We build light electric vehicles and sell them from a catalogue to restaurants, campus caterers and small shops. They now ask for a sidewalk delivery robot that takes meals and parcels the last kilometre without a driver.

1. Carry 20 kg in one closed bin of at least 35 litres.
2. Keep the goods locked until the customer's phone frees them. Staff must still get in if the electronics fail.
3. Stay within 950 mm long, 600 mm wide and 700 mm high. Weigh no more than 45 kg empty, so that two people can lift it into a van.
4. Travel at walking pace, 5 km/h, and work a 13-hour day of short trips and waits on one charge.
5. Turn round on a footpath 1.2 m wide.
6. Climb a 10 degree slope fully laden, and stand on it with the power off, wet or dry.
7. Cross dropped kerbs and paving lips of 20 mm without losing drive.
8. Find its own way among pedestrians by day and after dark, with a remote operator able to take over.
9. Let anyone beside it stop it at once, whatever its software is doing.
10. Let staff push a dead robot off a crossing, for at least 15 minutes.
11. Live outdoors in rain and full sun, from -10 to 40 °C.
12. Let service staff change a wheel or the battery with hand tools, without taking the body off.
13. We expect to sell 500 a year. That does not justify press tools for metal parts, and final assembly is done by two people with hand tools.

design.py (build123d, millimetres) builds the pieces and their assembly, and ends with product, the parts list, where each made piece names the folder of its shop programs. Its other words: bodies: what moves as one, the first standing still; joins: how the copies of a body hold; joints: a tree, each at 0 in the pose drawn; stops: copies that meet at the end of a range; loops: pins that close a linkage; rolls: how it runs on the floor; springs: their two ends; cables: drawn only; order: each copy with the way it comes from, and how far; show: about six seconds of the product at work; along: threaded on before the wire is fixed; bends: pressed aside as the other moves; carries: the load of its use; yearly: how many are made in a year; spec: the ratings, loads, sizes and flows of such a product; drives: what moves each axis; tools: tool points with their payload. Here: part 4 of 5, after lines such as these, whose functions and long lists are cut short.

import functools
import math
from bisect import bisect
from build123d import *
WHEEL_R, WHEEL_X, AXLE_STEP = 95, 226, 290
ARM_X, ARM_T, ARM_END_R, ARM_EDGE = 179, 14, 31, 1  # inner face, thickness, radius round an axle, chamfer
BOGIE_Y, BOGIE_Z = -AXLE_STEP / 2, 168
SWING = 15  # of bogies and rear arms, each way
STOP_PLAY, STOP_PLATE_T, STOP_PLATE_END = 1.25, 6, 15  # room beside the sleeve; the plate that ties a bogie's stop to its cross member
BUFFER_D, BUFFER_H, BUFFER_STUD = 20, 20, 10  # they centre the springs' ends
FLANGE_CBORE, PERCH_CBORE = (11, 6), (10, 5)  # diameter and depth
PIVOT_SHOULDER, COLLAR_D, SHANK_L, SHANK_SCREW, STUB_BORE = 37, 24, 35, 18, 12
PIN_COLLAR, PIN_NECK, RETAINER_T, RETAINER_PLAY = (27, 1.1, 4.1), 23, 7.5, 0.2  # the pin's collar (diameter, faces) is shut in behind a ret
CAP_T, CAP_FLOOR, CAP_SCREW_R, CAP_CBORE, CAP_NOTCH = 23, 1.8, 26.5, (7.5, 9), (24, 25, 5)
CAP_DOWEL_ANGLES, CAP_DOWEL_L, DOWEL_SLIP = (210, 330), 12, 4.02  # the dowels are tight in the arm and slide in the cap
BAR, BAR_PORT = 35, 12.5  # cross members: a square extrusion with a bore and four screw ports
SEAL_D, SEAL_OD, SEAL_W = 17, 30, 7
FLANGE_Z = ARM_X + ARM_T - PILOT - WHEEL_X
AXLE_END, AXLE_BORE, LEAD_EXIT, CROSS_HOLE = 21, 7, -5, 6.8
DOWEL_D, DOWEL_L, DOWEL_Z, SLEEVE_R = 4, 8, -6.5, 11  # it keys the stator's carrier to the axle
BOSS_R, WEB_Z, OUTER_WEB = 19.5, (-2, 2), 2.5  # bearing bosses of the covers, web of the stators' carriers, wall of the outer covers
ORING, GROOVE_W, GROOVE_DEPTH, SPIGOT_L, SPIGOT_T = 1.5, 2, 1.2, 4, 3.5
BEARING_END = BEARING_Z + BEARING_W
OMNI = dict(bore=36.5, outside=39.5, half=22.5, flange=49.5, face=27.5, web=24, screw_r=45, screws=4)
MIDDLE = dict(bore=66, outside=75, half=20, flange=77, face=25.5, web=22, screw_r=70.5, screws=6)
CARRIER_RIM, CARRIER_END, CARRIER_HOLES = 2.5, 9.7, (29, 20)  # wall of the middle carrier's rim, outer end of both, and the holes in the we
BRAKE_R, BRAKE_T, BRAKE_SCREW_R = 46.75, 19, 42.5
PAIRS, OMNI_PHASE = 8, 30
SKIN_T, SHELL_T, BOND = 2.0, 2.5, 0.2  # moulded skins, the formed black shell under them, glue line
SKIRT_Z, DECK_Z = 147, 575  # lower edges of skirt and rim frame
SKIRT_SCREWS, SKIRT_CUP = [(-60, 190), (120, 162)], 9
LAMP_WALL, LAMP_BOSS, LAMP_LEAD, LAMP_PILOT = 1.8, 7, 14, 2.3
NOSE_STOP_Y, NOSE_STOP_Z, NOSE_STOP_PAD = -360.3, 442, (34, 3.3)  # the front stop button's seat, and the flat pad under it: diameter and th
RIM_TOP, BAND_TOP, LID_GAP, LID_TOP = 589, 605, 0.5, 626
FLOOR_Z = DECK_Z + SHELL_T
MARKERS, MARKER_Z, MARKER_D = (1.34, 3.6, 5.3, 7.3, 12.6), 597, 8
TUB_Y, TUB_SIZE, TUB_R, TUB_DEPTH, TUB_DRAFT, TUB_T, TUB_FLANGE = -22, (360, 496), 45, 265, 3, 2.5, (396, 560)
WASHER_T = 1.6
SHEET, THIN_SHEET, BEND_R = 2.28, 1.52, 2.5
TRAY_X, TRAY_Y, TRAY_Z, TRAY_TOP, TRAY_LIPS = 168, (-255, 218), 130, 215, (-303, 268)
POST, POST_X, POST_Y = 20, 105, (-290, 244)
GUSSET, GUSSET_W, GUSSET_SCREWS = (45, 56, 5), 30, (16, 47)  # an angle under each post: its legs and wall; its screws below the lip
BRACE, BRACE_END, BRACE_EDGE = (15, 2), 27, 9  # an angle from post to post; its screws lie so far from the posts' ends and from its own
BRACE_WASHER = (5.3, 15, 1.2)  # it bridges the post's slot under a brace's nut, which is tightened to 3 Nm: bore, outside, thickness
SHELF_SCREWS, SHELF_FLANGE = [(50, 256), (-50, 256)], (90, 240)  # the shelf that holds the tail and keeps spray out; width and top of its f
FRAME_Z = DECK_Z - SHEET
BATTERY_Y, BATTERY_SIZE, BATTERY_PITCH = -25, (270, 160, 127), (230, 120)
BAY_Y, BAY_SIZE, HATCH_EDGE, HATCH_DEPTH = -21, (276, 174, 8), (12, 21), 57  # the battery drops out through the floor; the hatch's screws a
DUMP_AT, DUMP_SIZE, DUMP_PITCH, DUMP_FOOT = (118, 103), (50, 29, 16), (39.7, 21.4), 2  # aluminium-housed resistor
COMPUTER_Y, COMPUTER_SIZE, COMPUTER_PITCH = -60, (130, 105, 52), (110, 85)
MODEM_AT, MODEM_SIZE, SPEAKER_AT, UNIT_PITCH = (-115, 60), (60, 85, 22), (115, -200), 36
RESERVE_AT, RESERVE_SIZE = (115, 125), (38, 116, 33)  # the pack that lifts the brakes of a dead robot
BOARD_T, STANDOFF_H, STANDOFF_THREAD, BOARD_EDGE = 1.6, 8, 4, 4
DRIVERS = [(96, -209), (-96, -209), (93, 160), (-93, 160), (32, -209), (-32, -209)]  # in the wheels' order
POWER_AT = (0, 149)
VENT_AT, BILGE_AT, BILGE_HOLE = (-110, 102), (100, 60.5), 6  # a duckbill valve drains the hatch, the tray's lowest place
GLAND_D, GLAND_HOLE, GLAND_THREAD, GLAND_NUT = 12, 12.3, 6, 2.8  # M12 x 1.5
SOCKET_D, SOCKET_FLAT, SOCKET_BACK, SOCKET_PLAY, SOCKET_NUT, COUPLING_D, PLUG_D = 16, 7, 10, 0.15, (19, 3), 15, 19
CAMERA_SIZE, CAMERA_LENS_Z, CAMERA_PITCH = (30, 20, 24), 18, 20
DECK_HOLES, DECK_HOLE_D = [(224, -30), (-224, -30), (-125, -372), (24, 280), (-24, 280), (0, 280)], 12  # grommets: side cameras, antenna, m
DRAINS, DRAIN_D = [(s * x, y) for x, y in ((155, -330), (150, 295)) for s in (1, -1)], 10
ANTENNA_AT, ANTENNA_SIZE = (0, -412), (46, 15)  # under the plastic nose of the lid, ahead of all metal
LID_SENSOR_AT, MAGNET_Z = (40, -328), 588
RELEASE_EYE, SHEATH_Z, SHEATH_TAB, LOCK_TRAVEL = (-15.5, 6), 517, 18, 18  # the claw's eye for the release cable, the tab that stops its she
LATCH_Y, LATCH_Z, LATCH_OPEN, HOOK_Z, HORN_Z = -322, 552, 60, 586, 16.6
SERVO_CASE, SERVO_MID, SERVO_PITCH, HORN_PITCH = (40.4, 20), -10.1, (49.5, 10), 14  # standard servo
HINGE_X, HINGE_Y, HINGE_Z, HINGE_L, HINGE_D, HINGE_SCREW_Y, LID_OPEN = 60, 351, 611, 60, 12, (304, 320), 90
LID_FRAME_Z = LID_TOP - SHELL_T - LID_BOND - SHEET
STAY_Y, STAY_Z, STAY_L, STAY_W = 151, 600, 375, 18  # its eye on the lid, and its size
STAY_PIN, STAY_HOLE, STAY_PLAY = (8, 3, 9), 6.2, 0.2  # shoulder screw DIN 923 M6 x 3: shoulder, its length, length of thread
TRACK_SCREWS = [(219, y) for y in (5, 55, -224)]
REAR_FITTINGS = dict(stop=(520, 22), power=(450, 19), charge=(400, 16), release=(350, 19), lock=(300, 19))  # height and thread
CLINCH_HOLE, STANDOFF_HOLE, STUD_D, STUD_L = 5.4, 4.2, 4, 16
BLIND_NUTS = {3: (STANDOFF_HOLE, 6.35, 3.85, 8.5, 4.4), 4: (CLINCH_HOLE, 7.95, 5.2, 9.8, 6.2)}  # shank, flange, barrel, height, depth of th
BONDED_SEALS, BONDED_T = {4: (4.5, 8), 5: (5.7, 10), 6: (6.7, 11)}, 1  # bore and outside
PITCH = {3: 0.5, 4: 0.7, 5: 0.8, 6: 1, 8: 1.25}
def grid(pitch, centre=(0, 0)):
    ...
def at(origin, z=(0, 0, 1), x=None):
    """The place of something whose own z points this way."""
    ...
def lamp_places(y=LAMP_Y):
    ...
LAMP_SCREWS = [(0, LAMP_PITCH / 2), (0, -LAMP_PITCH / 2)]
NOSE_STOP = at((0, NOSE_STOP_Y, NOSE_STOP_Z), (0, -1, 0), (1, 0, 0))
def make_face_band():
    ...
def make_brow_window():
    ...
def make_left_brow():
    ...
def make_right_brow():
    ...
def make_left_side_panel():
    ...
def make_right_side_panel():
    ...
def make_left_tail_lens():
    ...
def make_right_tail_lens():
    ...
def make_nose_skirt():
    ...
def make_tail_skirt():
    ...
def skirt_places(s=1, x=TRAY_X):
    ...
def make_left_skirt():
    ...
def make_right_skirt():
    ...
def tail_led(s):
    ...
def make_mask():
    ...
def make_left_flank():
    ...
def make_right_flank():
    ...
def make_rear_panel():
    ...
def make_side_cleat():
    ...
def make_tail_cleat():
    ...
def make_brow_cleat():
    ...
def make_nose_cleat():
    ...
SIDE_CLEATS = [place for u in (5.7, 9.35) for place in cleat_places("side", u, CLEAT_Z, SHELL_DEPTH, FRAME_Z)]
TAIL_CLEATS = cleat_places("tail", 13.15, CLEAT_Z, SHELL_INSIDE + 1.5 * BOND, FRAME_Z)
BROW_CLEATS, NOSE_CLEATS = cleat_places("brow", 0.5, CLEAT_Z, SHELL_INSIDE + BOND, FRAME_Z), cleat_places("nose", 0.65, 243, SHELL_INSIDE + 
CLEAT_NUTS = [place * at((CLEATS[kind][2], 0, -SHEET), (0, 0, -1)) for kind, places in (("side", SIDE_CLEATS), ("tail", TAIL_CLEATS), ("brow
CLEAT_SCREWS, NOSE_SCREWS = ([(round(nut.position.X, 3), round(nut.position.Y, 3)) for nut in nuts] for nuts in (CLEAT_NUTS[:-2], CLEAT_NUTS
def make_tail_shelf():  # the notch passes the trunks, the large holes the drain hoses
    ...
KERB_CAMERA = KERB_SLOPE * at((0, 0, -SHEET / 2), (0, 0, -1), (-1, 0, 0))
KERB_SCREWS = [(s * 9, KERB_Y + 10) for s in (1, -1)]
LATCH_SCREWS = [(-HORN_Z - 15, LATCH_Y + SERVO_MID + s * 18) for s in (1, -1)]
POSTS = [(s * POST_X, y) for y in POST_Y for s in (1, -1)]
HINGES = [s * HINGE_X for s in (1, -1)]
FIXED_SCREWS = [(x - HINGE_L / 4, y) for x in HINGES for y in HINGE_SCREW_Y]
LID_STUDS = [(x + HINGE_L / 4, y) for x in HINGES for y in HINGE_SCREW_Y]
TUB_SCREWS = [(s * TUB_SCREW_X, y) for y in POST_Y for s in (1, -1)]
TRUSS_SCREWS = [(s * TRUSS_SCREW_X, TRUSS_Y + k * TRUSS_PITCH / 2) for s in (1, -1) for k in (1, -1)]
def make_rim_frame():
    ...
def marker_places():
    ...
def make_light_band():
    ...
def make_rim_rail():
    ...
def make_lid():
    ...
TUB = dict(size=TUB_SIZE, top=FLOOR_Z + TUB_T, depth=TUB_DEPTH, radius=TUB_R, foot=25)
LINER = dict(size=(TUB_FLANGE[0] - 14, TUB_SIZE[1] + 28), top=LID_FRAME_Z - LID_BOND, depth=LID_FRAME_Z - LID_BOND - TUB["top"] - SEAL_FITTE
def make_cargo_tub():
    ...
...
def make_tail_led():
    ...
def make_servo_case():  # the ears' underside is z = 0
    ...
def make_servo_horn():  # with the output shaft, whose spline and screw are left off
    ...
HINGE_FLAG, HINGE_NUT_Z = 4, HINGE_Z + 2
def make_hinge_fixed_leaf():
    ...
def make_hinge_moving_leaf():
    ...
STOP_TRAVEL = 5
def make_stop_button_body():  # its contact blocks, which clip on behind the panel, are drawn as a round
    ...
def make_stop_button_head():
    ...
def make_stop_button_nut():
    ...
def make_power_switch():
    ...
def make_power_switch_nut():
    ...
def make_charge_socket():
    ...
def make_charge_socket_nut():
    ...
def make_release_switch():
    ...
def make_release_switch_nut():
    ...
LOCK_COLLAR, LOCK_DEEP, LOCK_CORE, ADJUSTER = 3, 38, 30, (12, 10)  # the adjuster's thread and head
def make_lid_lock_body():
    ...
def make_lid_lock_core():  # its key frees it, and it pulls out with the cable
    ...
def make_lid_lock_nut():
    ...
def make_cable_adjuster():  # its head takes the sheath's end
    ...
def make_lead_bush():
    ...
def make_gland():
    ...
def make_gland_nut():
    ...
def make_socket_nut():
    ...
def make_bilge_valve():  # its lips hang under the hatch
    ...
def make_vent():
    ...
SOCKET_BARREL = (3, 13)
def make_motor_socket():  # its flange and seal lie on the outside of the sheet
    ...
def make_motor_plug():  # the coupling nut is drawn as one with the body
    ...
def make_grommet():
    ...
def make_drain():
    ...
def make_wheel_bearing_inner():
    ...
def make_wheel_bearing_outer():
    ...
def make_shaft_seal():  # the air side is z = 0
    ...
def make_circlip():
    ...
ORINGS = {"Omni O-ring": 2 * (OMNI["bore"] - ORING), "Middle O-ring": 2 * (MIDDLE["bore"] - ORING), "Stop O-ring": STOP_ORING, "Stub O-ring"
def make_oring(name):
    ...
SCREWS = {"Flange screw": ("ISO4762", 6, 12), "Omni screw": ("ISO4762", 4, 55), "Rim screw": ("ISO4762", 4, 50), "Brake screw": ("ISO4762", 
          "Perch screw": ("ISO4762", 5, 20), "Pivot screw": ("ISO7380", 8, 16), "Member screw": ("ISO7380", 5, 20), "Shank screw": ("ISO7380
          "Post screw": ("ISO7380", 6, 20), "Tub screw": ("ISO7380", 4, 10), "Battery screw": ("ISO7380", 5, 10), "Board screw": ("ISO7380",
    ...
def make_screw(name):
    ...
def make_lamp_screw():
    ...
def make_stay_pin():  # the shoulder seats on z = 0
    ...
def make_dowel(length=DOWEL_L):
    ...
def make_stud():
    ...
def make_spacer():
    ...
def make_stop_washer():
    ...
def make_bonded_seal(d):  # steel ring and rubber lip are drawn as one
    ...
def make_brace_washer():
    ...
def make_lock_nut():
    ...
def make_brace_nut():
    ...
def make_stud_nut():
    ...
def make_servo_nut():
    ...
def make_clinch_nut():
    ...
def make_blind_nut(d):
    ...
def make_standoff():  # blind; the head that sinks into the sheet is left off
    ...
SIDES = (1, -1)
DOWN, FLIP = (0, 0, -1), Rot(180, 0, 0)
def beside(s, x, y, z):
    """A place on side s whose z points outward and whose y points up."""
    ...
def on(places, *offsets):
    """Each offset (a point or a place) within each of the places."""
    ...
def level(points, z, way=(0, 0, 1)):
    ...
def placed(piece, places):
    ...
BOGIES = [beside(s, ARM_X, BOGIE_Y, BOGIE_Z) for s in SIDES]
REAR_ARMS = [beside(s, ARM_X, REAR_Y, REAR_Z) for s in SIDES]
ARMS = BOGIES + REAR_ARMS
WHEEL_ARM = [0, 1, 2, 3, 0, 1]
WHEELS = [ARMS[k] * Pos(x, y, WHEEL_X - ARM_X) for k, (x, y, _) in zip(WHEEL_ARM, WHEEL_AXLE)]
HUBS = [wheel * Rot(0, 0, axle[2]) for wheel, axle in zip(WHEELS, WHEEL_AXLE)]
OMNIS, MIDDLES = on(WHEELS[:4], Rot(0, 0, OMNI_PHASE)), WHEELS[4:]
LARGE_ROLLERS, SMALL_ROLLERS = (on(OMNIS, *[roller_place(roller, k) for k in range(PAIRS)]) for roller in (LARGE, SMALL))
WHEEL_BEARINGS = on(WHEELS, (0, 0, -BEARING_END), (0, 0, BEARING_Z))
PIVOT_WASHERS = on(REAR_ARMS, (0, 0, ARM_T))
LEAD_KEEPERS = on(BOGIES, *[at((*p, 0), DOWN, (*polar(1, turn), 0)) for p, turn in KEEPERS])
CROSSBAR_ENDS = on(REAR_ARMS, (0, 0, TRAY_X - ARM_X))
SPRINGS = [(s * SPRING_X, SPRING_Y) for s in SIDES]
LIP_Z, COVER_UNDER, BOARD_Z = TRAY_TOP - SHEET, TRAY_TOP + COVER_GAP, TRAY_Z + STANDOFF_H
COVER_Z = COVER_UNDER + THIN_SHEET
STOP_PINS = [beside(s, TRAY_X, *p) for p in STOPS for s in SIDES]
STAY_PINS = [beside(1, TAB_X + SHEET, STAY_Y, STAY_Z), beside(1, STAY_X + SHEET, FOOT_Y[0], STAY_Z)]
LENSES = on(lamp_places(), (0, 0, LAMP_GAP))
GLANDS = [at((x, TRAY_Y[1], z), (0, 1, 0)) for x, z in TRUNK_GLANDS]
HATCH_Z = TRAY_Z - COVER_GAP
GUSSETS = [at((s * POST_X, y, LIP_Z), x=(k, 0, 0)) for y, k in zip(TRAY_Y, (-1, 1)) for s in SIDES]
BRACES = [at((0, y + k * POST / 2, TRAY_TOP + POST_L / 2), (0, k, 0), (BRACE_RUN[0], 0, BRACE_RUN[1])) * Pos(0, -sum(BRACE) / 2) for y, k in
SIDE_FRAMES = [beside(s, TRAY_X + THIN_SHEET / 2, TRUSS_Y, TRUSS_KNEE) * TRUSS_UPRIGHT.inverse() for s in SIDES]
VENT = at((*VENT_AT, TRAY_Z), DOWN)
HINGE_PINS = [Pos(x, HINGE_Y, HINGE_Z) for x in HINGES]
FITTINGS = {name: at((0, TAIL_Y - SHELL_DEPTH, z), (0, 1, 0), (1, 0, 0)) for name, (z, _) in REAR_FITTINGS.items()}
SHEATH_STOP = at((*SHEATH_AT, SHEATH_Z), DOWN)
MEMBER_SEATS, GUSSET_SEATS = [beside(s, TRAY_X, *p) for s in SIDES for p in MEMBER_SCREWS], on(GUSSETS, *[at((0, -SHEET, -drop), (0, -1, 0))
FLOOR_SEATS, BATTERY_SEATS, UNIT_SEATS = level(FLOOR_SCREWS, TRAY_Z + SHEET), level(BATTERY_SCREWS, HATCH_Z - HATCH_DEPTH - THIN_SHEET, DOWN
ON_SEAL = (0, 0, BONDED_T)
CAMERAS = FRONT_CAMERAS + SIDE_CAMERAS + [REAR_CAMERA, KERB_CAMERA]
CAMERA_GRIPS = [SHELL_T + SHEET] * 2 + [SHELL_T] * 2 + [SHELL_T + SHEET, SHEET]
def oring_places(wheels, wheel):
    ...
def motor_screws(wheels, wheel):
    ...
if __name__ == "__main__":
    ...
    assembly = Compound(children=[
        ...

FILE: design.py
        *placed(make_lead_bush(), on(HUBS, (0, 0, FLANGE_Z + 0.6), at((AXLE_BORE / 2, 0, LEAD_EXIT), (1, 0, 0)))),  # Lead bush
        *placed(make_wheel_bearing_inner(), WHEEL_BEARINGS),  # Wheel bearing inner ring
        *placed(make_wheel_bearing_outer(), WHEEL_BEARINGS),  # Wheel bearing outer ring
        *placed(make_shaft_seal(), on(WHEELS, (0, 0, -BEARING_END - SEAL_W - 0.5))),  # Shaft seal
        *placed(make_circlip(), on(HUBS, (0, 0, CARRIER_END))),  # Circlip
        *placed(make_encoder_ring(), WHEELS),  # Encoder ring
        *placed(make_encoder_head(), HUBS),  # Encoder head
        *placed(make_omni_carrier(), HUBS[:4]),  # Omni carrier
        *placed(make_omni_stator(), HUBS[:4]),  # Omni stator
        *placed(make_omni_winding(), HUBS[:4]),  # Omni winding
        *placed(make_omni_magnet_ring(), OMNIS),  # Omni magnet ring
        *placed(make_omni_drum(), OMNIS),  # Omni drum
        *placed(make_omni_inner_cover(), on(OMNIS, FLIP)),  # Omni inner cover
        *placed(make_omni_outer_cover(), OMNIS),  # Omni outer cover
        *placed(make_oring("Omni O-ring"), oring_places(OMNIS, OMNI)),  # Omni O-ring
        *placed(make_inner_spider(), OMNIS),  # Inner spider
        *placed(make_outer_spider(), OMNIS),  # Outer spider
        *placed(make_large_roller(), LARGE_ROLLERS),  # Large roller
        *placed(make_small_roller(), SMALL_ROLLERS),  # Small roller
        *placed(make_journal(), LARGE_ROLLERS + SMALL_ROLLERS),  # Journal
        *placed(make_roller_bush(), LARGE_ROLLERS + SMALL_ROLLERS),  # Roller bush
        *placed(make_hub_cap(), OMNIS),  # Hub cap
        *placed(make_middle_carrier(), HUBS[4:]),  # Middle carrier
        *placed(make_dowel(), on(HUBS[4:], STACK_KEY)),  # Stack dowel
        *placed(make_middle_stator(), HUBS[4:]),  # Middle stator
        *placed(make_middle_winding(), HUBS[4:]),  # Middle winding
        *placed(make_middle_magnet_ring(), MIDDLES),  # Middle magnet ring
        *placed(make_brake_body(), HUBS[4:]),  # Brake body
        *placed(make_brake_disc(), MIDDLES),  # Brake disc
        *placed(make_middle_rim(), MIDDLES),  # Middle rim
        *placed(make_middle_inner_cover(), on(MIDDLES, FLIP)),  # Middle inner cover
        *placed(make_middle_outer_cover(), MIDDLES),  # Middle outer cover
        *placed(make_oring("Middle O-ring"), oring_places(MIDDLES, MIDDLE)),  # Middle O-ring
        *placed(make_tyre(), MIDDLES),  # Tyre
        *placed(make_wheel_disc(), on(MIDDLES, (0, 0, MIDDLE["face"]))),  # Wheel disc

        Pos(0, BATTERY_Y, HATCH_Z - HATCH_DEPTH) * make_battery(),  # Battery-1
        Pos(*DUMP_AT, TRAY_Z + SHEET) * make_dump_resistor(),  # Dump resistor-1
        *placed(make_driver_board(), level(DRIVERS, BOARD_Z)),  # Driver board
        Pos(*POWER_AT, BOARD_Z) * make_power_board(),  # Power board-1
        Pos(0, COMPUTER_Y, COVER_Z) * make_computer(),  # Computer-1
        Pos(*MODEM_AT, COVER_Z) * make_modem(),  # Modem-1
        Pos(*SPEAKER_AT, COVER_Z) * make_speaker(),  # Speaker-1
        Pos(*RESERVE_AT, COVER_Z) * make_reserve_pack(),  # Reserve pack-1
        *placed(make_gland(), GLANDS),  # Gland
        *placed(make_motor_socket(), SOCKETS),  # Motor socket
        *placed(make_motor_plug(), SOCKETS),  # Motor plug
        *placed(make_socket_nut(), on(SOCKETS, (0, 0, -SHEET))),  # Socket nut
        *placed(make_gland_nut(), on(GLANDS + [VENT], (0, 0, -SHEET))),  # Gland nut
        VENT * make_vent(),  # Vent-1
        Pos(*BILGE_AT, HATCH_Z - HATCH_DEPTH) * make_bilge_valve(),  # Bilge valve-1
        *placed(make_grommet(), level(DECK_HOLES, FLOOR_Z)),  # Grommet
        *placed(make_drain(), level(DRAINS, FLOOR_Z)),  # Drain
        Pos(*ANTENNA_AT, FLOOR_Z) * make_antenna(),  # Antenna-1
        Pos(*LID_SENSOR_AT, FRAME_Z) * make_lid_sensor(),  # Lid sensor-1
        at((LID_SENSOR_AT[0], STRIKER_Y - SHEET / 2, MAGNET_Z), (0, -1, 0)) * make_lid_magnet(),  # Lid magnet-1

        Pos(0, 0, FRAME_Z) * make_top_frame(),  # Top frame-1
        Pos() * make_rim_frame(),  # Rim frame-1
        Pos() * make_light_band(),  # Light band-1
        Pos(0, 0, RIM_TOP + BOND / 2) * make_rim_rail(),  # Rim rail-1
        *placed(make_marker_lamp(), marker_places()),  # Marker lamp
        *placed(make_camera(), CAMERAS),  # Camera
        Pos() * make_kerb_bracket(),  # Kerb bracket-1
        Pos() * make_latch_bracket(),  # Latch bracket-1
        SERVO * make_servo_case(),  # Servo case-1
        SERVO * make_servo_horn(),  # Servo horn-1
        SERVO * Pos(0, 0, HORN_Z) * make_claw(),  # Claw-1
        SHEATH_STOP * make_cable_adjuster(),  # Cable adjuster-1
        SHEATH_STOP * at((0, 0, -SHEET), DOWN) * make_brace_nut(),  # Adjuster nut-1
        Pos() * make_mask(),  # Mask-1
        Pos() * make_left_flank(),  # Left flank-1
        Pos() * make_right_flank(),  # Right flank-1
        Pos() * make_rear_panel(),  # Rear panel-1
        *placed(make_side_cleat(), SIDE_CLEATS),  # Side cleat
        *placed(make_tail_cleat(), TAIL_CLEATS),  # Tail cleat
        *placed(make_brow_cleat(), BROW_CLEATS),  # Brow cleat
        *placed(make_nose_cleat(), NOSE_CLEATS),  # Nose cleat
        Pos() * make_tail_shelf(),  # Tail shelf-1
        Pos() * make_face_band(),  # Face band-1
        Pos() * make_brow_window(),  # Brow window-1
        Pos() * make_left_brow(),  # Left brow-1
        Pos() * make_right_brow(),  # Right brow-1
        Pos() * make_left_side_panel(),  # Left side panel-1
        Pos() * make_right_side_panel(),  # Right side panel-1
        Pos() * make_left_tail_lens(),  # Left tail lens-1
        Pos() * make_right_tail_lens(),  # Right tail lens-1
        Pos() * make_nose_skirt(),  # Nose skirt-1
        Pos() * make_left_skirt(),  # Left skirt-1
        Pos() * make_right_skirt(),  # Right skirt-1
        Pos() * make_tail_skirt(),  # Tail skirt-1
        *placed(make_lamp_board(), lamp_places()),  # Lamp board
        *placed(make_lamp_gasket(), lamp_places()),  # Lamp gasket
        *placed(make_headlight_lens(), LENSES),  # Headlight lens
        *placed(make_tail_led(), [at(tail_led(s), (s, 0, 0)) for s in SIDES]),  # Tail LED
        *placed(make_stop_button_body(), [FITTINGS["stop"], NOSE_STOP]),  # Stop button body
        *placed(make_stop_button_head(), [FITTINGS["stop"], NOSE_STOP]),  # Stop button head
        *placed(make_stop_button_nut(), [FITTINGS["stop"] * Pos(0, 0, -SHELL_T), NOSE_STOP * Pos(0, 0, -NOSE_STOP_PAD[1])]),  # Stop button nut
        FITTINGS["power"] * make_power_switch(),  # Power switch-1
        FITTINGS["power"] * Pos(0, 0, -SHELL_T) * make_power_switch_nut(),  # Power switch nut-1
        FITTINGS["charge"] * make_charge_socket(),  # Charge socket-1
        FITTINGS["charge"] * Pos(0, 0, -SHELL_T) * make_charge_socket_nut(),  # Charge socket nut-1
        FITTINGS["release"] * make_release_switch(),  # Release switch-1
        FITTINGS["release"] * Pos(0, 0, -SHELL_T) * make_release_switch_nut(),  # Release switch nut-1
        FITTINGS["lock"] * make_lid_lock_body(),  # Lid lock body-1
        FITTINGS["lock"] * make_lid_lock_core(),  # Lid lock core-1
        FITTINGS["lock"] * Pos(0, 0, -SHELL_T) * make_lid_lock_nut(),  # Lid lock nut-1
        Pos() * make_cargo_tub(),  # Cargo tub-1
        Pos(0, TUB_Y, TUB["top"]) * make_lid_seal(),  # Lid seal-1
        *placed(make_hinge_riser(), level([(x - HINGE_L / 4, sum(HINGE_SCREW_Y) / 2) for x in HINGES], FLOOR_Z)),  # Hinge riser
        *placed(make_hinge_fixed_leaf(), HINGE_PINS),  # Hinge fixed leaf
        *placed(make_hinge_moving_leaf(), HINGE_PINS),  # Hinge moving leaf
        Pos() * make_lid(),  # Lid-1
        Pos() * make_lid_frame(),  # Lid frame-1
        Pos() * make_lid_liner(),  # Lid liner-1
        Pos(0, 0, LID_FRAME_Z + SHEET) * make_lid_bead(),  # Lid bead-1
        Pos(0, 0, LINER["top"]) * make_liner_bead(),  # Liner bead-1
        beside(1, STAY_X, STAY_Y, STAY_Z) * make_stay(),  # Stay-1
        beside(1, TRACK_X, 0, STAY_Z) * make_stay_track(),  # Stay track-1
        *placed(make_stay_pin(), STAY_PINS),  # Stay pin

        *placed(make_standoff(), level(STANDOFFS, TRAY_Z)),  # Standoff
        *placed(make_clinch_nut(), level(LIP_SCREWS, LIP_Z, DOWN)),  # Tray nut
        *placed(make_blind_nut(4), on([beside(s, TRAY_X - SHEET, *p) for s in SIDES for p in SKIRT_SCREWS + TRUSS_HOLES], FLIP)),  # Wall nut
        *placed(make_clinch_nut(), level(FIXED_SCREWS + TRACK_SCREWS + TUB_SCREWS, FRAME_Z, DOWN)),  # Frame nut
        *placed(make_clinch_nut(), level(KERB_SCREWS + LATCH_SCREWS, FRAME_Z - SHEET, DOWN) + on(SIDE_FRAMES, *TRUSS_NUTS) + level(SHELF_SCREWS, TRAY_TOP + THIN_SHEET)),  # Bracket nut
        *placed(make_clinch_nut(), CLEAT_NUTS),  # Cleat nut
        *placed(make_blind_nut(4), level(HATCH_SCREWS, TRAY_Z + SHEET)),  # Hatch nut
        *placed(make_bonded_seal(5), MEMBER_SEATS),  # Member seal
        *placed(make_bonded_seal(5), GUSSET_SEATS),  # Gusset seal
        *placed(make_bonded_seal(6), FLOOR_SEATS),  # Crossbar seal
        *placed(make_bonded_seal(5), BATTERY_SEATS),  # Battery seal
        *placed(make_bonded_seal(4), UNIT_SEATS),  # Unit seal
        *placed(make_spacer(), level(HATCH_SCREWS, HATCH_Z)),  # Hatch spacer
        *placed(make_screw("Hatch screw"), level(HATCH_SCREWS, HATCH_Z - THIN_SHEET, DOWN)),  # Hatch screw
        *placed(make_screw("Cleat screw"), level(CLEAT_SCREWS, FLOOR_Z)),  # Cleat screw
        *placed(make_screw("Lip screw"), level(NOSE_SCREWS + SHELF_SCREWS, LIP_Z, DOWN)),  # Lip screw
        *placed(make_screw("Frame screw"), [beside(s, TRAY_X + THIN_SHEET, *p) for s in SIDES for p in TRUSS_HOLES] + level(TRUSS_SCREWS, DECK_Z)),  # Frame screw
        *placed(make_screw("Gusset screw"), on(GUSSET_SEATS, ON_SEAL)),  # Gusset screw
        *placed(make_brace_nut(), on(GUSSETS, *[at((0, GUSSET[2], -drop), (0, 1, 0)) for drop in GUSSET_SCREWS])),  # Gusset nut
        *placed(make_screw("Brace screw"), on(BRACES, *level(BRACE_HOLES, BRACE[1]))),  # Brace screw
        *placed(make_brace_washer(), on(BRACES, *level(BRACE_HOLES, -POST, DOWN))),  # Brace washer
        *placed(make_brace_nut(), on(BRACES, *level(BRACE_HOLES, -POST - BRACE_WASHER[2], DOWN))),  # Brace nut
        *placed(make_screw("Resistor screw"), level(DUMP_HOLES, TRAY_Z + SHEET + DUMP_FOOT)),  # Resistor screw
        *placed(make_blind_nut(3), level(DUMP_HOLES, TRAY_Z, DOWN)),  # Resistor nut
        *placed(make_stud(), level(LID_STUDS, LID_FRAME_Z + SHEET, DOWN)),  # Lid stud
        *placed(make_stud_nut(), level(LID_STUDS, HINGE_NUT_Z, DOWN)),  # Stud nut
        *placed(make_screw("Keeper screw"), on(LEAD_KEEPERS, (0, 0, THIN_SHEET))),  # Keeper screw
        *placed(make_screw("Retainer screw"), on(CROSSBAR_ENDS, *level(BAR_PORTS, RETAINER_T))),  # Retainer screw
        *placed(make_screw("Plate screw"), on(STOP_PINS[:2], at((0, 0, -SHEET - STOP_PLATE_T), DOWN))),  # Plate screw
        *placed(make_lock_nut(), level(SPRINGS, TRAY_TOP) + on(STAY_PINS, at((0, 0, -SHEET), DOWN))),  # Lock nut
        *placed(make_stop_washer(), on(STOP_PINS[2:], at((0, 0, -SHEET), DOWN))),  # Stop washer
        *placed(make_screw("Stop screw"), on(STOP_PINS[2:], at((0, 0, -SHEET - WASHER_T), DOWN))),  # Stop screw

        *placed(make_spacer(), level(COVER_SCREWS, TRAY_TOP)),  # Cover spacer
        *placed(make_screw("Cover screw"), level(COVER_SCREWS, COVER_Z)),  # Cover screw
        *placed(make_screw("Flange screw"), on(HUBS, *level(FLANGE_SCREWS, ARM_X + FLANGE_CBORE[1] - WHEEL_X, DOWN))),  # Flange screw
        *placed(make_screw("Omni screw"), motor_screws(OMNIS, OMNI)),  # Omni screw
        *placed(make_screw("Rim screw"), motor_screws(MIDDLES, MIDDLE)),  # Rim screw
        *placed(make_screw("Brake screw"), on(HUBS[4:], *level(BRAKE_SCREWS, WEB_Z[1] + BRAKE_T - 3))),  # Brake screw
        *placed(make_screw("Cap screw"), on(BOGIES, *level(CAP_SCREWS, ARM_T + CAP_T - CAP_CBORE[1]))),  # Cap screw
        *placed(make_screw("Perch screw"), [place * Pos(*p, ARM_T - PERCH_CBORE[1]) for s, place in zip(SIDES, REAR_ARMS) for p in arm_layout("rear", s)["perch"]]),  # Perch screw
        *placed(make_screw("Pivot screw"), on(PIVOT_WASHERS, (0, 0, 2))),  # Pivot screw
        *placed(make_screw("Member screw"), on(MEMBER_SEATS, ON_SEAL)),  # Member screw
        *placed(make_screw("Shank screw"), level([(s * (TRAY_X - SHANK_SCREW), BOGIE_Y) for s in SIDES], BOGIE_Z + BAR / 2)),  # Shank screw
        *placed(make_screw("Crossbar screw"), on(FLOOR_SEATS, ON_SEAL)),  # Crossbar screw
        *placed(make_screw("Post screw"), level(POSTS, LIP_Z - GUSSET[2], DOWN)),  # Post screw
        *placed(make_screw("Top screw"), level(POSTS, DECK_Z)),  # Top screw
        *placed(make_screw("Tub screw"), level(TUB_SCREWS, TUB["top"])),  # Tub screw
        *placed(make_screw("Battery screw"), on(BATTERY_SEATS, ON_SEAL)),  # Battery screw
        *placed(make_screw("Board screw"), level(STANDOFFS, BOARD_Z + BOARD_T)),  # Board screw
        *placed(make_screw("Servo screw"), on([SERVO], *level(SERVO_SCREWS, 2.5))),  # Servo screw
        *placed(make_servo_nut(), on([SERVO], *level(SERVO_SCREWS, -SHEET, DOWN))),  # Servo nut
        *placed(make_screw("Horn screw"), on([SERVO], *level([(s * HORN_PITCH / 2, 0) for s in SIDES], HORN_Z + SHEET))),  # Horn screw
        *placed(make_screw("Camera screw"), [place * at((s * CAMERA_PITCH / 2, 0, -grip), DOWN) for place, grip in zip(CAMERAS, CAMERA_GRIPS) for s in SIDES]),  # Camera screw
        *placed(make_screw("Panel screw"), skirt_places(1, TRAY_X + SKIN_T) + skirt_places(-1, TRAY_X + SKIN_T) + on(UNIT_SEATS, ON_SEAL)),  # Panel screw
        *placed(make_screw("Deck screw"), level(KERB_SCREWS + LATCH_SCREWS, FLOOR_Z) + level(TRACK_SCREWS, FLOOR_Z + SHEET)),  # Deck screw
        *placed(make_screw("Hinge screw"), level(FIXED_SCREWS, BAND_TOP + HINGE_FLAG)),  # Hinge screw
        *placed(make_lamp_screw(), on(lamp_places(), *level(LAMP_SCREWS, BOARD_T + LAMP_WALL))),  # Lamp screw
    ])


# ---------------------------------------------------------------- the product
def nth(name, k=0, count=1):
    """The names of the k-th set of count copies."""
    return [f"{name}-{k * count + i + 1}" for i in range(count)]


def one(name, k=0):
    return f"{name}-{k + 1}"


def point(place, *local):
    return [round(v, 3) for v in (place * Pos(*local)).position]


def way(place, *local):
    return [round(v, 5) for v in (place * Pos(*local)).position - place.position]


def thread(d, start, end, male=False, pitch=None):
    return {"male": male, "d": d, "pitch": pitch or PITCH[d], "from": list(start), "to": list(end)}


def holes_up(d, points, z0, z1):
    return [thread(d, (*p, z0), (*p, z1)) for p in points]


def made(name, material, finish, **more):
    return name, {"folder": name.lower().replace(" ", "_"), "material": material, "finish": finish, **more}


def unit(name, bought, finish, material, grams, **more):
    return name, {"bought": bought, "finish": finish, "material": material, "grams": grams, **more}


WHITE, GREY, BLACK, NAVY, SMOKED = "#dcdbd8 plastic", "#b9b9bb plastic", "#0d0d0f plastic", "#0f3652 plastic", "#17130f plastic"
PLATE, BAR_STOCK, EXTRUSION = "aluminium 5052-H32", "aluminium 6061-T6", "aluminium 6063-T6"
# Rated torques are what the sealed hubs can shed: 8 and 11 kPa in the gap, some 25 and 35 W in the copper. Laden, a slope of 10 degrees asks 12.5 of their 18 Nm.
OMNI_MOTOR = "frameless outer-rotor motor 73 x 36, bore 41, 18 slots, 20 poles, 36 V, 2 Nm, with Hall sensors and thermistor"
MIDDLE_MOTOR = "frameless outer-rotor motor 132 x 20, bore 95 with keyway, 27 slots, 30 poles, 36 V, 5 Nm, with Hall sensors and thermistor"
ENCODER, BRAKE = "magnetic ring encoder, 4096 counts, 5 V", "slim spring-applied brake 93.5 x 19, 12 Nm, 36 V, 19 W to release and 2 W held"
SERVO_UNIT, HINGE_UNIT = "standard servo 5 V, waterproof IP67, digital, metal gears, 2 Nm, with round aluminium horn", "stainless torque hinge 60 mm, barrel 12, 5 Nm"
STOP_UNIT, LOCK_UNIT = "emergency stop button 22 mm, two NC contacts, 48 V 3 A", "keyed cable release lock 19 mm, pull-out core, with its Bowden cable"
MOTOR_CONNECTOR = "M15 hybrid, keyed, 3 x 14 A and 12 signal contacts, IP67"

PIECES = dict([
    made("Tray", PLATE, "black paint"), made("Tray cover", PLATE, "aluminium"), made("Top frame", PLATE, "aluminium"), made("Kerb bracket", PLATE, "aluminium"),
    made("Latch bracket", PLATE, "aluminium"), made("Lid frame", PLATE, "aluminium"), made("Stay", PLATE, "aluminium"), made("Stay track", PLATE, "aluminium"),
    made("Corner bar", BAR_STOCK, "black paint"), made("Claw", "stainless steel 304", "stainless steel"), made("Wheel disc", PLATE, "#96979a paint"),
    *[made(name, PLATE, "aluminium") for name in ("Side frame", "Side cleat", "Tail cleat", "Brow cleat", "Nose cleat", "Tail shelf", "Lead keeper")], made("Battery hatch", PLATE, "black paint"),
    *[made(name, EXTRUSION, "aluminium") for name in ("Front gusset", "Rear gusset", "Brace")], made("Hatch gasket", "foam", "black rubber"),
    *[made(name, BAR_STOCK, "aluminium") for name in ("Stop plate", "Pivot retainer", "Pivot spacer", "Omni carrier", "Middle carrier")],
    made("Bogie member", EXTRUSION, "aluminium"), made("Crossbar", EXTRUSION, "#141416 paint"), made("Post", EXTRUSION, "aluminium"),
    *[made(name, BAR_STOCK, "aluminium") for name in ("Spring perch", "Hinge riser", "Cover lug", "Stop pin", "Journal")], made("Spring", "spring steel", "zinc steel"),
    *[made(name, BAR_STOCK, "aluminium") for name in ("Bogie arm", "Left rear arm", "Right rear arm", "Bogie cap", "Middle rim", "Middle inner cover", "Middle outer cover", "Omni outer cover")],
    made("Stub shaft", "stainless steel 303", "stainless steel"), made("Rear pivot pin", "stainless steel 303", "stainless steel"), made("Axle", "stainless steel 303", "stainless steel"),
    made("Omni inner cover", BAR_STOCK, "#232325 paint"), made("Omni drum", "mild steel S235", "black paint"), made("Inner spider", "PA6-GF30", BLACK), made("Outer spider", "PA6-GF30", BLACK), made("Hub cap", "PP", "#19191b plastic"),
    made("Large roller", "TPU", "black rubber"), made("Small roller", "TPU", "black rubber"), made("Tyre", "rubber NR", "black rubber"),
    *[made(name, "ASA", BLACK) for name in ("Mask", "Left flank", "Right flank", "Rear panel", "Left brow", "Right brow")],
    *[made(name, "ASA", WHITE) for name in ("Rim frame", "Lid", "Left side panel", "Right side panel")],
    *[made(name, "ASA", NAVY) for name in ("Nose skirt", "Left skirt", "Right skirt", "Tail skirt")],
    made("Face band", "ASA", GREY), made("Brow window", "PC", BLACK), made("Light band", "PC", SMOKED), made("Headlight lens", "PC", "clear"), made("Rim rail", "acrylic", "clear"),
    made("Left tail lens", "PC", "#d2402f plastic"), made("Right tail lens", "PC", "#d2402f plastic"),
    made("Cargo tub", "ABS", "light grey plastic"), made("Lid liner", "ABS", "light grey plastic"), made("Lid seal", "foam", "black rubber"), made("Cover gasket", "foam", "black rubber"), made("Lamp gasket", "foam", "white plastic"),
    made("Driver board", "FR4", "green plastic"), made("Power board", "FR4", "green plastic"), made("Lamp board", "FR4", "white plastic"),

    unit("Omni stator", OMNI_MOTOR, "steel", "electrical steel M270-35A", 407), unit("Omni winding", OMNI_MOTOR, "copper", "copper", 190), unit("Omni magnet ring", OMNI_MOTOR, "nickel", "steel", 135),
    unit("Middle stator", MIDDLE_MOTOR, "steel", "electrical steel M270-35A", 529),
    unit("Middle winding", MIDDLE_MOTOR, "copper", "copper", 270), unit("Middle magnet ring", MIDDLE_MOTOR, "nickel", "steel", 265),
    unit("Encoder ring", ENCODER, "blackened steel", "steel", 5), unit("Encoder head", ENCODER, "black plastic", "PA6", 3),
    unit("Brake body", BRAKE, "blackened steel", "steel", 540), unit("Brake disc", BRAKE, "blackened steel", "steel", 55),
    ("Wheel bearing inner ring", {"bought": "BEARING 6002"}), ("Wheel bearing outer ring", {"bought": "BEARING 6002"}),
    ("Pivot bearing inner ring", {"bought": "BEARING 6004"}), ("Pivot bearing outer ring", {"bought": "BEARING 6004"}),
    unit("Shaft seal", "rotary shaft seal 17 x 30 x 7, type A, nbr", "black rubber", "rubber NBR", 7.4),
    unit("Circlip", "shaft circlip DIN 471 15 x 1, groove 14.3 x 1.1", "blackened steel", "spring steel", 0.7, flexible=True),
    unit("Pivot circlip", "shaft circlip DIN 471 20 x 1.2, groove 19 x 1.3", "blackened steel", "spring steel", 1.3, flexible=True),
    unit("Roller bush", "slit double-flange clip bush 10 x 12 x 5, flanges 15, self-lubricating polymer", "dark grey plastic", "acetal (POM)", 0.4, flexible=True),
    *[(name, {"bought": f"ORING {bore:g}x{ORING}"}) for name, bore in ORINGS.items()],
    *[unit(f"{name} seal", f"bonded seal M{d}, {BONDED_SEALS[d][0]} x {BONDED_SEALS[d][1]} x {BONDED_T}, zinc steel and NBR", "zinc steel", "mild steel", grams)
      for name, d, grams in (("Member", 5, 0.3), ("Gusset", 5, 0.3), ("Battery", 5, 0.3), ("Crossbar", 6, 0.32), ("Unit", 4, 0.2))],
    unit("Stop cushion", "cellular polyurethane buffer 26 x 12 x 9, 500 g/l", "#d9c27a plastic", "TPU", 1.4),
    unit("Bilge valve", "push-in duckbill drain valve for a 6 mm hole", "black rubber", "rubber EPDM", 0.3),
    unit("Lid lock core", LOCK_UNIT, "chrome", "zinc", 25),
    unit("Cable adjuster", "Bowden cable adjuster M5 x 12, for a 5 mm sheath", "nickel", "brass", 5, threads=[thread(5, (0, 0, 0), (0, 0, -ADJUSTER[0]), True)]),
    unit("Buffer", "rubber buffer 20 x 20, stud M6 x 10", "black rubber", "rubber NR", 14, threads=[thread(6, (0, 0, 0), (0, 0, -BUFFER_STUD), True)]),
    unit("Stop sleeve", "polyurethane spring sleeve 12 x 20 x 9, 90 Shore A", "black rubber", "TPU", 2.2),
    unit("Lead bush", "rubber cable seal for a 7 mm bore, cable 5 mm", "black rubber", "rubber EPDM", 0.1),
    unit("Stay pin", "shoulder screw DIN 923 M6 x 3, stainless", "stainless steel", "stainless steel", 6, threads=[thread(6, (0, 0, 0), (0, 0, -STAY_PIN[2]), True)]),
    *[unit(name, "aluminium round spacer M4 x 3, plain, outside 8", "aluminium", "aluminium", 0.3) for name in ("Cover spacer", "Hatch spacer")],
    unit("Gland", "cable gland, brass, M12 x 1.5, cable 3 to 6.5 mm, IP68", "nickel", "brass", 15, threads=[thread(GLAND_D, (0, 0, 0), (0, 0, -GLAND_THREAD), True, 1.5)]),
    unit("Gland nut", "locknut M12 x 1.5 for a cable gland", "nickel", "brass", 1.5, threads=[thread(GLAND_D, (0, 0, 0), (0, 0, -GLAND_NUT), False, 1.5)]),
    unit("Vent", "screw-in membrane vent M12 x 1.5, IP68", "black plastic", "PA6", 2, threads=[thread(GLAND_D, (0, 0, 0), (0, 0, -GLAND_THREAD), True, 1.5)]),
    unit("Motor socket", f"motor socket {MOTOR_CONNECTOR}, M16 x 1.5 panel thread with flat and seal, with leads", "nickel", "brass", 22,
         threads=[thread(SOCKET_D, (0, 0, 0), (0, 0, -SOCKET_BACK), True, 1.5), thread(COUPLING_D, *[(0, 0, z) for z in SOCKET_BARREL], True, 1)]),
    unit("Socket nut", "locknut M16 x 1.5 for a cable gland", "nickel", "brass", 2.8, threads=[thread(SOCKET_D, (0, 0, 0), (0, 0, -SOCKET_NUT[1]), False, 1.5)]),
    unit("Motor plug", f"angled motor plug {MOTOR_CONNECTOR}, crimped", "black plastic", "PA6", 26, threads=[thread(COUPLING_D, *[(0, 0, z) for z in SOCKET_BARREL], False, 1)]),
    unit("Grommet", "sealing grommet for a 12 mm hole, cable 3 mm, IP67", "black rubber", "rubber EPDM", 0.8),
    unit("Drain", "flanged drain spigot for a 10 mm hole, hose 8 mm", "black plastic", "ABS", 0.7),
    unit("Antenna", "self-adhesive GNSS and LTE puck antenna 46 x 15, IP67", "black plastic", "ABS", 35),
    unit("Lid sensor", "potted Hall switch 23 x 14 x 6, 5 V 0.03 W", "black plastic", "ABS", 4), ("Lid magnet", {"bought": "MAGNET 10x3"}),
    unit("Dump resistor", "aluminium-housed resistor 12 ohm 50 W", "aluminium", "aluminium", 32),
    ("Stop washer", {"bought": "ISO7089 M6"}),
    unit("Flanged bush", "flanged composite bush 18 x 20 x 17, flange 26", "tin-plated steel", "mild steel strip with sintered bronze and PTFE lining", 9.2),
    unit("Plain bush", "wrapped composite bush 18 x 20 x 20", "tin-plated steel", "mild steel strip with sintered bronze and PTFE lining", 9),
    unit("Battery", "lithium-ion battery pack 36 V 38 Ah, 40 A, with protection board, fuse, thermistor and CAN charge gauge", "#24476b plastic", "PC-ABS V0", 6150, threads=holes_up(5, grid(BATTERY_PITCH), 0, 10)),
    unit("Computer", "sealed fanless GPU computer 12 V 25 W, IP67, six camera inputs, CAN, inertial sensor", "black paint", "aluminium", 700, threads=holes_up(4, grid(COMPUTER_PITCH), 0, 9)),
    unit("Modem", "sealed LTE and GNSS modem 5 V 3 W, IP67", "dark grey plastic", "ABS", 95, threads=holes_up(4, UNIT_SCREWS, 0, 9)),
    unit("Reserve pack", "sealed primary lithium pack, 14 x CR2, 42 V 0.85 Ah, with protection fuse and diode, IP67", "black plastic", "ABS", 175, threads=holes_up(4, UNIT_SCREWS, 0, 9)),
    unit("Speaker", "sealed speaker 8 ohm 3 W", "black plastic", "ABS", 60, threads=holes_up(4, UNIT_SCREWS, 0, 9)),
    unit("Camera", "sealed camera module 5 V 1 W, IP67, M12 lens", "black plastic", "aluminium", 28, threads=holes_up(3, [(s * CAMERA_PITCH / 2, 0) for s in SIDES], 0, 9)),
    unit("Marker lamp", "amber LED marker lamp 8 mm, 12 V 0.2 W", "#ffd2a0 plastic", "PC", 2), unit("Tail LED", "red LED lamp 8 mm, 12 V 0.5 W", "red plastic", "PC", 2),
    unit("Servo case", SERVO_UNIT, "black plastic", "PA6", 58),
    unit("Servo horn", SERVO_UNIT, "aluminium", "aluminium", 5, threads=holes_up(3, [(s * HORN_PITCH / 2, 0) for s in SIDES], HORN_Z, 11.8)),
    *[unit(name, "one-part elastic polyurethane adhesive, 50 Shore A", "black rubber", "rubber", 16) for name in ("Lid bead", "Liner bead")],
    unit("Hinge fixed leaf", HINGE_UNIT, "stainless steel", "stainless steel", 65),
    unit("Hinge moving leaf", HINGE_UNIT, "stainless steel", "stainless steel", 85),
    unit("Stop button head", STOP_UNIT, "red plastic", "PA6", 8),
    *[unit(name, bought, finish, "PA6", grams, threads=[thread(REAR_FITTINGS[key][1], (0, 0, 0), (0, 0, -length), length > 4, 1)]) for name, bought, finish, grams, key, length in (
        ("Stop button body", STOP_UNIT, "yellow plastic", 30, "stop", 14), ("Stop button nut", "panel nut M22 x 1", "black plastic", 3, "stop", 4),
        ("Power switch", "latching push switch 19 mm, 48 V 3 A", "stainless steel", 22, "power", 14), ("Power switch nut", "panel nut M19 x 1", "nickel", 5, "power", 4),
        ("Release switch", "key switch 19 mm, maintained, key trapped when on, two changeover contacts, 48 V 3 A", "stainless steel", 28, "release", 14), ("Release switch nut", "panel nut M19 x 1", "nickel", 5, "release", 4),
        ("Lid lock body", LOCK_UNIT, "chrome", 28, "lock", 14), ("Lid lock nut", "panel nut M19 x 1", "nickel", 5, "lock", 4),
        ("Charge socket", "sealed charging socket 16 mm, 2 poles, 42 V 5 A", "nickel", 14, "charge", 14), ("Charge socket nut", "panel nut M16 x 1", "nickel", 4, "charge", 4))],
    *[(name, {"bought": f"{standard} M{d}x{length}"}) for name, (standard, d, length) in SCREWS.items()],
    ("Lamp screw", {"bought": "TAPPING 2.9x13"}), ("Lock nut", {"bought": "ISO10511 M6"}), *[(name, {"bought": f"ISO2338 {DOWEL_D}x{DOWEL_L}"}) for name in ("Dowel", "Stack dowel")], ("Cap dowel", {"bought": f"ISO2338 {DOWEL_D}x{CAP_DOWEL_L}"}),
    *[(f"{name} nut", {"bought": f"ISO10511 M{d}"}) for name, d in (("Servo", 3), ("Stud", 4), ("Gusset", 5), ("Brace", 5), ("Adjuster", 5))], ("Lid stud", {"bought": f"STUD M{STUD_D}x{STUD_L}"}),
    *[(name, {"bought": "CLINCH M4"}) for name in ("Tray nut", "Frame nut", "Bracket nut", "Cleat nut")],
    *[unit(f"{name} nut", f"self-clinching blind nut M{d}, steel", "zinc steel", "mild steel", grams, threads=holes_up(d, [(0, 0)], -0.9, BLIND_NUTS[d][4]))
      for name, d, grams in (("Wall", 4, 1.5), ("Hatch", 4, 1.5), ("Resistor", 3, 0.9))],
    unit("Standoff", "blind press-in standoff M3 x 8, thread 4 deep, steel", "zinc steel", "mild steel", 0.72, threads=holes_up(3, [(0, 0)], STANDOFF_H, STANDOFF_H - STANDOFF_THREAD)),
    unit("Brace washer", "large or penny washer ISO7093 M5, 15 x 1.2, zinc steel", "zinc steel", "mild steel", 1.45),
    unit("Pivot washer", "large or penny washer ISO7093 M8, 24 x 2, zinc steel", "zinc steel", "mild steel", 6.2),
])

ARM_NAMES = ["left bogie", "right bogie", "left rear arm", "right rear arm"]
ARM_PLATES = ["Bogie arm-1", "Bogie arm-2", "Left rear arm-1", "Right rear arm-1"]
WHEEL_NAMES = [f"{side} {place} wheel" for place in ("front", "rear", "middle") for side in ("left", "right")]
ROLLERS = [(one(name, k), one("Journal", first + k), place, k // PAIRS) for name, first, places in (("Large roller", 0, LARGE_ROLLERS), ("Small roller", 4 * PAIRS, SMALL_ROLLERS)) for k, place in enumerate(places)]


def motor(w, name):
    """The copy of this name in wheel w's own kind of motor."""
    return one(f"Omni {name}", w) if w < 4 else one(f"Middle {name}", w - 4)


def orings(w):
    return nth("Omni O-ring", w, 2) if w < 4 else nth("Middle O-ring", w - 4, 2)


def rim_of(w):
    return motor(w, "drum" if w < 4 else "rim")


def bearing(kind, k):
    return [one(f"{kind} bearing inner ring", k), one(f"{kind} bearing outer ring", k)]


def hub_copies(w):
    brake = [] if w < 4 else [one("Brake body", w - 4), *nth("Brake screw", w - 4, 3), one("Stack dowel", w - 4)]
    return [one("Axle", w), one("Dowel", w), *nth("Lead bush", w, 2), one("Circlip", w), one("Encoder head", w), motor(w, "carrier"), motor(w, "stator"), motor(w, "winding"), *nth("Wheel bearing inner ring", w, 2), *nth("Flange screw", w, 4), *brake]


def bush_of(journal):
    return journal.replace("Journal", "Roller bush")


def wheel_copies(w):
    own = [one("Inner spider", w), one("Outer spider", w), one("Hub cap", w), *[bush_of(journal) for _, journal, _, wheel in ROLLERS if wheel == w], *nth("Omni screw", w, OMNI["screws"])] if w < 4 else [
        one("Tyre", w - 4), one("Wheel disc", w - 4), one("Brake disc", w - 4), *nth("Rim screw", w - 4, MIDDLE["screws"])]
    return [rim_of(w), motor(w, "magnet ring"), motor(w, "inner cover"), motor(w, "outer cover"), one("Shaft seal", w), one("Encoder ring", w), *orings(w), *nth("Wheel bearing outer ring", w, 2), *own]


def arm_copies(k):
    own = [one("Bogie cap", k), *nth("Cap screw", k, 3), *nth("Cap dowel", k, 2), *nth("Lead keeper", k, 2), *nth("Keeper screw", k, 2), *nth("Pivot bearing outer ring", k, 2)] if k < 2 else [
        one("Rear pivot pin", k - 2), one("Pivot washer", k - 2), one("Pivot screw", k - 2), one("Spring perch", k - 2), one("Buffer", k), *nth("Perch screw", k - 2, 2), *nth("Stop cushion", k - 2, 2)]
    return [ARM_PLATES[k], *own, *[c for w in range(6) if WHEEL_ARM[w] == k for c in hub_copies(w)]]


BODIES = {"chassis": ["Tray-1"], **{name: arm_copies(k) for k, name in enumerate(ARM_NAMES)}, **{name: wheel_copies(w) for w, name in enumerate(WHEEL_NAMES)},
          **{roller.lower(): [roller, journal] for roller, journal, _, _ in ROLLERS},
          "lid": ["Lid-1", "Lid frame-1", "Lid liner-1", "Lid bead-1", "Liner bead-1", *nth("Hinge moving leaf", 0, 2), *nth("Lid stud", 0, 4), *nth("Stud nut", 0, 4), "Lid magnet-1", "Stay pin-1", "Lock nut-3"], "stay": ["Stay-1", "Stay pin-2", "Lock nut-4"],
          "claw": ["Claw-1", "Servo horn-1", *nth("Horn screw", 0, 2)], "stop button": ["Stop button head-1"], "nose stop button": ["Stop button head-2"], "lid lock": ["Lid lock core-1"]}

SHELL_SKINS = {"Mask-1": ["Face band-1", "Brow window-1", "Left brow-1", "Right brow-1", "Nose skirt-1", *nth("Brow cleat", 0, 2), *nth("Nose cleat", 0, 2)],
               "Rear panel-1": ["Tail skirt-1", "Tail shelf-1", *nth("Tail cleat", 0, 2)], "Left side panel-1": nth("Side cleat", 0, 4)[::2], "Right side panel-1": nth("Side cleat", 0, 4)[1::2],
               "Left flank-1": ["Left side panel-1", "Left tail lens-1", "Left skirt-1", "Tail LED-1"], "Right flank-1": ["Right side panel-1", "Right tail lens-1", "Right skirt-1", "Tail LED-2"]}
MARKER_COUNT = 2 * len(MARKERS)
CLEAT_COPIES = nth("Side cleat", 0, 4) + nth("Tail cleat", 0, 2) + nth("Brow cleat", 0, 2) + nth("Nose cleat", 0, 2)
# Every screw that goes into metal without a lock nut has a locking patch, which no join names
# A tyre is stretched over its rim, with its ribs in the grooves
JOINS = [
    *[[copy, "Tray-1", "press"] for copy in nth("Standoff", 0, len(STANDOFFS)) + nth("Tray nut", 0, 6) + nth("Wall nut", 0, 8) + nth("Hatch nut", 0, 8) + nth("Resistor nut", 0, 2)],
    *[[copy, "Tray-1", "glue"] for copy in nth("Corner bar", 0, 4) + nth("Cover lug", 0, 4)],
    *[[copy, "Top frame-1", "press"] for copy in nth("Frame nut", 0, 11)], *[[copy, "Lid frame-1", "press"] for copy in nth("Lid stud", 0, 4)],
    *[[one("Cleat nut", k), copy, "press"] for k, copy in enumerate(CLEAT_COPIES)], *[[copy, ARM_PLATES[k], "press"] for k in range(2) for copy in nth("Cap dowel", k, 2)],
    *[[copy, bracket, "press"] for k, bracket in enumerate(("Kerb bracket-1", "Latch bracket-1", "Side frame-1", "Side frame-2", "Tail shelf-1")) for copy in nth("Bracket nut", k, 2)],
    *[[copy, one("Stub shaft", k), "press"] for k in range(2) for copy in nth("Pivot bearing inner ring", k, 2)],
    *[[copy, seat, "press"] for k in range(2) for copy, seat in zip(nth("Pivot bearing outer ring", k, 2), (ARM_PLATES[k], one("Bogie cap", k)))],
    *[[a, b, "press"] for k in range(2) for a, b in ((one("Rear pivot pin", k), ARM_PLATES[k + 2]), (one("Flanged bush", k), "Crossbar-1"), (one("Plain bush", k), "Crossbar-1"))],
    *[[one("Stop pin", k + 2), one("Pivot retainer", k), "press"] for k in range(2)], *[[copy, ARM_PLATES[k + 2], "glue"] for k in range(2) for copy in nth("Stop cushion", k, 2)],
    *[[copy, one("Axle", w), "press"] for w in range(6) for copy in nth("Lead bush", w, 2) + [motor(w, "carrier"), one("Dowel", w)]],
    *[[copy, motor(w, seat), "press"] for w in range(6) for copy, seat in zip(nth("Wheel bearing outer ring", w, 2), ("inner cover", "outer cover"))],
    *[[motor(w, "carrier"), motor(w, "stator"), "press"] for w in range(6)], *[[one("Stack dowel", k), one("Middle carrier", k), "press"] for k in range(2)],
    *[[one("Shaft seal", w), motor(w, "inner cover"), "press"] for w in range(6)],
    *[[a, b, "glue"] for w in range(6) for a, b in ((motor(w, "magnet ring"), rim_of(w)), (one("Encoder ring", w), motor(w, "inner cover")), (one("Encoder head", w), motor(w, "carrier")))],
    *[join for w in range(4) for join in ([one("Hub cap", w), motor(w, "outer cover"), "snap"], [rim_of(w), motor(w, "inner cover"), "glue"])],
    *[[one(a, k), one(b, k), how] for k in range(2) for a, b, how in (("Tyre", "Middle rim", "press"), ("Wheel disc", "Middle outer cover", "glue"))],
    *[[roller, journal, "overmould"] for roller, journal, _, _ in ROLLERS],
    *[[copy, "Rim frame-1", "glue"] for copy in ["Light band-1", "Rim rail-1", "Antenna-1", *nth("Drain", 0, 4)]],
    *[[copy, under, "glue"] for under, over in SHELL_SKINS.items() for copy in over],
    *[[copy, "Light band-1", "glue"] for copy in nth("Marker lamp", 0, MARKER_COUNT)],
    *[[copy, "Face band-1", "glue"] for copy in nth("Lamp gasket", 0, 2)], ["Cover gasket-1", "Tray cover-1", "glue"], ["Hatch gasket-1", "Battery hatch-1", "glue"],
    ["Lid seal-1", "Cargo tub-1", "glue"], ["Lid magnet-1", "Lid frame-1", "glue"], ["Lid sensor-1", "Top frame-1", "glue"],
    *[[adhesive, copy, "glue"] for adhesive, skin in (("Lid bead-1", "Lid-1"), ("Liner bead-1", "Lid liner-1")) for copy in ("Lid frame-1", skin)],
]


def hinge(name, on_body, place, axis, **more):
    return {"name": name, "type": "hinge", "on": on_body, "moves": name, "at": point(place, 0, 0, 0), "axis": axis, **more}


ACROSS = [1, 0, 0]
# A bogie swings freely, and the ground under its two wheels sets it
# The hinges' friction holds the lid, and the stay stops it. All its fixings lie under it when it is shut.
# If the servo fails, the operator's key frees the core of a lock in the rear panel, which pulls the claw open by a Bowden cable.
JOINTS = [
    *[hinge(name, "chassis", place, ACROSS, range=[-SWING, SWING], **({"holds_by": "load"} if "bogie" in name else {})) for name, place in zip(ARM_NAMES, ARMS)],
    *[hinge(name, ARM_NAMES[k], place, ACROSS) for name, k, place in zip(WHEEL_NAMES, WHEEL_ARM, WHEELS)],
    *[hinge(roller.lower(), WHEEL_NAMES[w], place, way(place, 0, 0, 1)) for roller, _, place, w in ROLLERS],
    hinge("claw", "chassis", SERVO, ACROSS, range=[0, LATCH_OPEN]),
    hinge("lid", "chassis", HINGE_PINS[0], [-1, 0, 0], range=[0, LID_OPEN], after={"claw": LATCH_OPEN}, holds_by=["Hinge moving leaf-1", "Hinge fixed leaf-1"]),
    hinge("stay", "lid", STAY_PINS[0], ACROSS, range=[0, math.ceil(LID_OPEN + STAY_RISE)]),
    {"name": "stop button", "type": "slide", "on": "chassis", "moves": "stop button", "at": point(FITTINGS["stop"], 0, 0, 0), "axis": [0, -1, 0], "range": [0, STOP_TRAVEL]},
    {"name": "nose stop button", "type": "slide", "on": "chassis", "moves": "nose stop button", "at": point(NOSE_STOP, 0, 0, 0), "axis": [0, 1, 0], "range": [0, STOP_TRAVEL]},
    {"name": "lid lock", "type": "slide", "on": "chassis", "moves": "lid lock", "at": point(FITTINGS["lock"], 0, 0, 0), "axis": [0, 1, 0], "range": [0, LOCK_TRAVEL]},
]


def put(copies, direction=None, travel=60):
    return {"put": [copies] if isinstance(copies, str) else copies, **({"from": list(direction), "travel": travel} if direction else {})}


def group(name, *steps):
    return {"group": name, "steps": list(steps)}


UP, AHEAD, ASTERN = (0, 0, 1), (0, -1, 0), (0, 1, 0)


def wheel_steps(w):
    """A wheel is built on its axle, from the flange outward."""
    name, out, inward = WHEEL_NAMES[w], ((1, -1)[w % 2], 0, 0), ((-1, 1)[w % 2], 0, 0)
    aside = [group(f"{name} inner cover", put(motor(w, "inner cover")), put(bearing("Wheel", 2 * w), out, 30), put(one("Shaft seal", w), inward, 20), put(one("Encoder ring", w), out, 20), put(orings(w)[0], out, 20)),
             group(f"{name} outer cover", put(motor(w, "outer cover")), put(bearing("Wheel", 2 * w + 1), inward, 30), put(orings(w)[1], inward, 20)),
             group(f"{name} stator", put(motor(w, "carrier")), *([put(one("Stack dowel", w - 4), way(HUBS[w], -1, 0, 0), 15)] if w > 3 else []),
                   put([motor(w, "stator"), motor(w, "winding")], out, 40), put(one("Encoder head", w), inward, 40)),
             group(f"{name} rim", put(rim_of(w)), put(motor(w, "magnet ring"), out, 60), *([put(one("Tyre", w - 4), out, 70)] if w > 3 else []))]
    if w < 4:
        rollers = [group(roller.lower(), put(journal), put(roller, way(place, 0, 0, 1), 30), put(bush_of(journal), way(place, 0, -1, 0), 40)) for roller, journal, place, wheel in ROLLERS if wheel == w]
        middle = [*rollers, put(one("Inner spider", w), out, 70), put(["@" + roller["group"] for roller in rollers], out, 70), put(one("Outer spider", w), out, 60)]
        last = [put(nth("Omni screw", w, OMNI["screws"]), inward, 70)]
    else:
        middle = [put([one("Brake body", w - 4), one("Brake disc", w - 4)], out, 40), put(nth("Brake screw", w - 4, 3), out, 40)]
        last = [put(nth("Rim screw", w - 4, MIDDLE["screws"]), inward, 70), put(one("Wheel disc", w - 4), out, 20)]
    return [*aside, group(name, put(one("Axle", w)), put(nth("Lead bush", w, 2)[0], inward, 10), put(f"@{name} inner cover", out, 70),
                          put(nth("Lead bush", w, 2)[1], way(HUBS[w], 1, 0, 0), 90), put(one("Dowel", w), way(HUBS[w], -1, 0, 0), 90), put(f"@{name} stator", out, 70), put(f"@{name} rim", out, 80), *middle,
                          put(one("Circlip", w), out, 30), put(f"@{name} outer cover", out, 40), *last),
            put(f"@{name}", out, 120), put(nth("Flange screw", w, 4), inward, 25), *([put(one("Hub cap", w), out, 30)] if w < 4 else [])]


def bogie_steps(k):
    name, out, inward = ARM_NAMES[k], (SIDES[k], 0, 0), (-SIDES[k], 0, 0)
    return [group(name, put(ARM_PLATES[k]), put(bearing("Pivot", 2 * k), out, 30), put(nth("Cap dowel", k, 2), out, 20), put(nth("Lead keeper", k, 2), inward, 10), put(nth("Keeper screw", k, 2), inward, 20)),
            put(f"@{name}", out, 120), put(one("Pivot spacer", k), out, 80), put(bearing("Pivot", 2 * k + 1), out, 80), put(one("Pivot circlip", k), out, 60),
            put(one("Bogie cap", k), out, 80), put(nth("Cap screw", k, 3), out, 80)]


def stop_steps(k):
    """The pivots and stops of one side go on while the tray is open."""
    out, inward = (SIDES[k], 0, 0), (-SIDES[k], 0, 0)
    stops = [group(f"stop {n + 1}", put(one("Stop pin", n)), put(one("Stop sleeve", n), out, 15), put(one("Stop O-ring", n), inward, 5)) for n in (k, k + 2)]
    return [*stops, group(f"retainer {k + 1}", put(one("Pivot retainer", k)), put(f"@stop {k + 3}", out, 20)), put([one("Stub shaft", k), f"@stop {k + 1}"], out, 60),
            put(one("Rear pivot pin", k), out, 150), put(f"@retainer {k + 1}", out, 60), put(nth("Retainer screw", k, 4), out, 40)]


def rear_arm_steps(k):
    name, out = ARM_NAMES[k + 2], (SIDES[k], 0, 0)
    return [group(name, put(ARM_PLATES[k + 2]), put(nth("Stop cushion", k, 2), (-SIDES[k], 0, 0), 15)), put(f"@{name}", out, 100), put(one("Pivot washer", k), out, 70), put(one("Pivot screw", k), out, 80), put(one("Spring", k), DOWN, 150),
            group(f"{name} perch", put(one("Spring perch", k)), put(one("Buffer", k + 2), UP, 20)), put(f"@{name} perch", DOWN, 80), put(nth("Perch screw", k, 2), out, 30)]


def both_sides(left, right, travel, sign=1):
    return [put(left, (sign, 0, 0), travel), put(right, (-sign, 0, 0), travel)]


def fitting_steps():
    return [put(["Stop button body-1", "Stop button head-1"], ASTERN, 70), put(["Power switch-1", "Charge socket-1", "Release switch-1"], ASTERN, 60), put(["Lid lock body-1", "Lid lock core-1"], ASTERN, 60),
            put(["Stop button nut-1", "Power switch nut-1", "Charge socket nut-1", "Release switch nut-1", "Lid lock nut-1"], AHEAD, 60)]


def side_steps(k):
    """A side of the body is bonded aside, and goes on as one."""
    side, out = ("Left", "Right")[k], (SIDES[k], 0, 0)
    return [group(f"{side} side", put(f"{side} flank-1"), put(one("Tail LED", k), out, 30), put([f"{side} tail lens-1", f"{side} skirt-1", f"{side} side panel-1"], out, 120),
                  put([f"@cleat {k + 1}", f"@cleat {k + 3}"], (-SIDES[k], 0, 0), 100)), put(f"@{side} side", out, 120), put(nth("Panel screw", k, 2), out, 100)]


KERB_DOWN = way(KERB_CAMERA, 0, 0, 1)
# A roller is moulded on its journal, not put on it. A motor's lead is threaded through the axle and drawn on as the carrier is pressed home; it gets its plug on the bench,
# slips into the arm's slit as the wheel goes on, and meets its socket on the outside of the closed tray. The trunks pass their glands before the cover goes on, and a keeper is slackened to take its lead
ORDER = [
    put("Tray-1"), put(nth("Standoff", 0, len(STANDOFFS)), DOWN, 20), put(nth("Tray nut", 0, 6) + nth("Resistor nut", 0, 2), DOWN, 10), *both_sides(nth("Wall nut", 0, 4), nth("Wall nut", 1, 4), 10, -1),
    put(nth("Hatch nut", 0, 8), UP, 10), put(nth("Corner bar", 0, 4), UP, 100), put(nth("Cover lug", 0, 4), UP, 30),
    put(nth("Front gusset", 0, 2), DOWN, 80), put(nth("Rear gusset", 0, 2), DOWN, 80),
    *[put(nth(name, k, 4), inward, 25) for k, inward in enumerate((ASTERN, AHEAD)) for name in ("Gusset seal", "Gusset screw")],
    put(nth("Gusset nut", 0, 4), AHEAD, 60), put(nth("Gusset nut", 1, 4), ASTERN, 60),
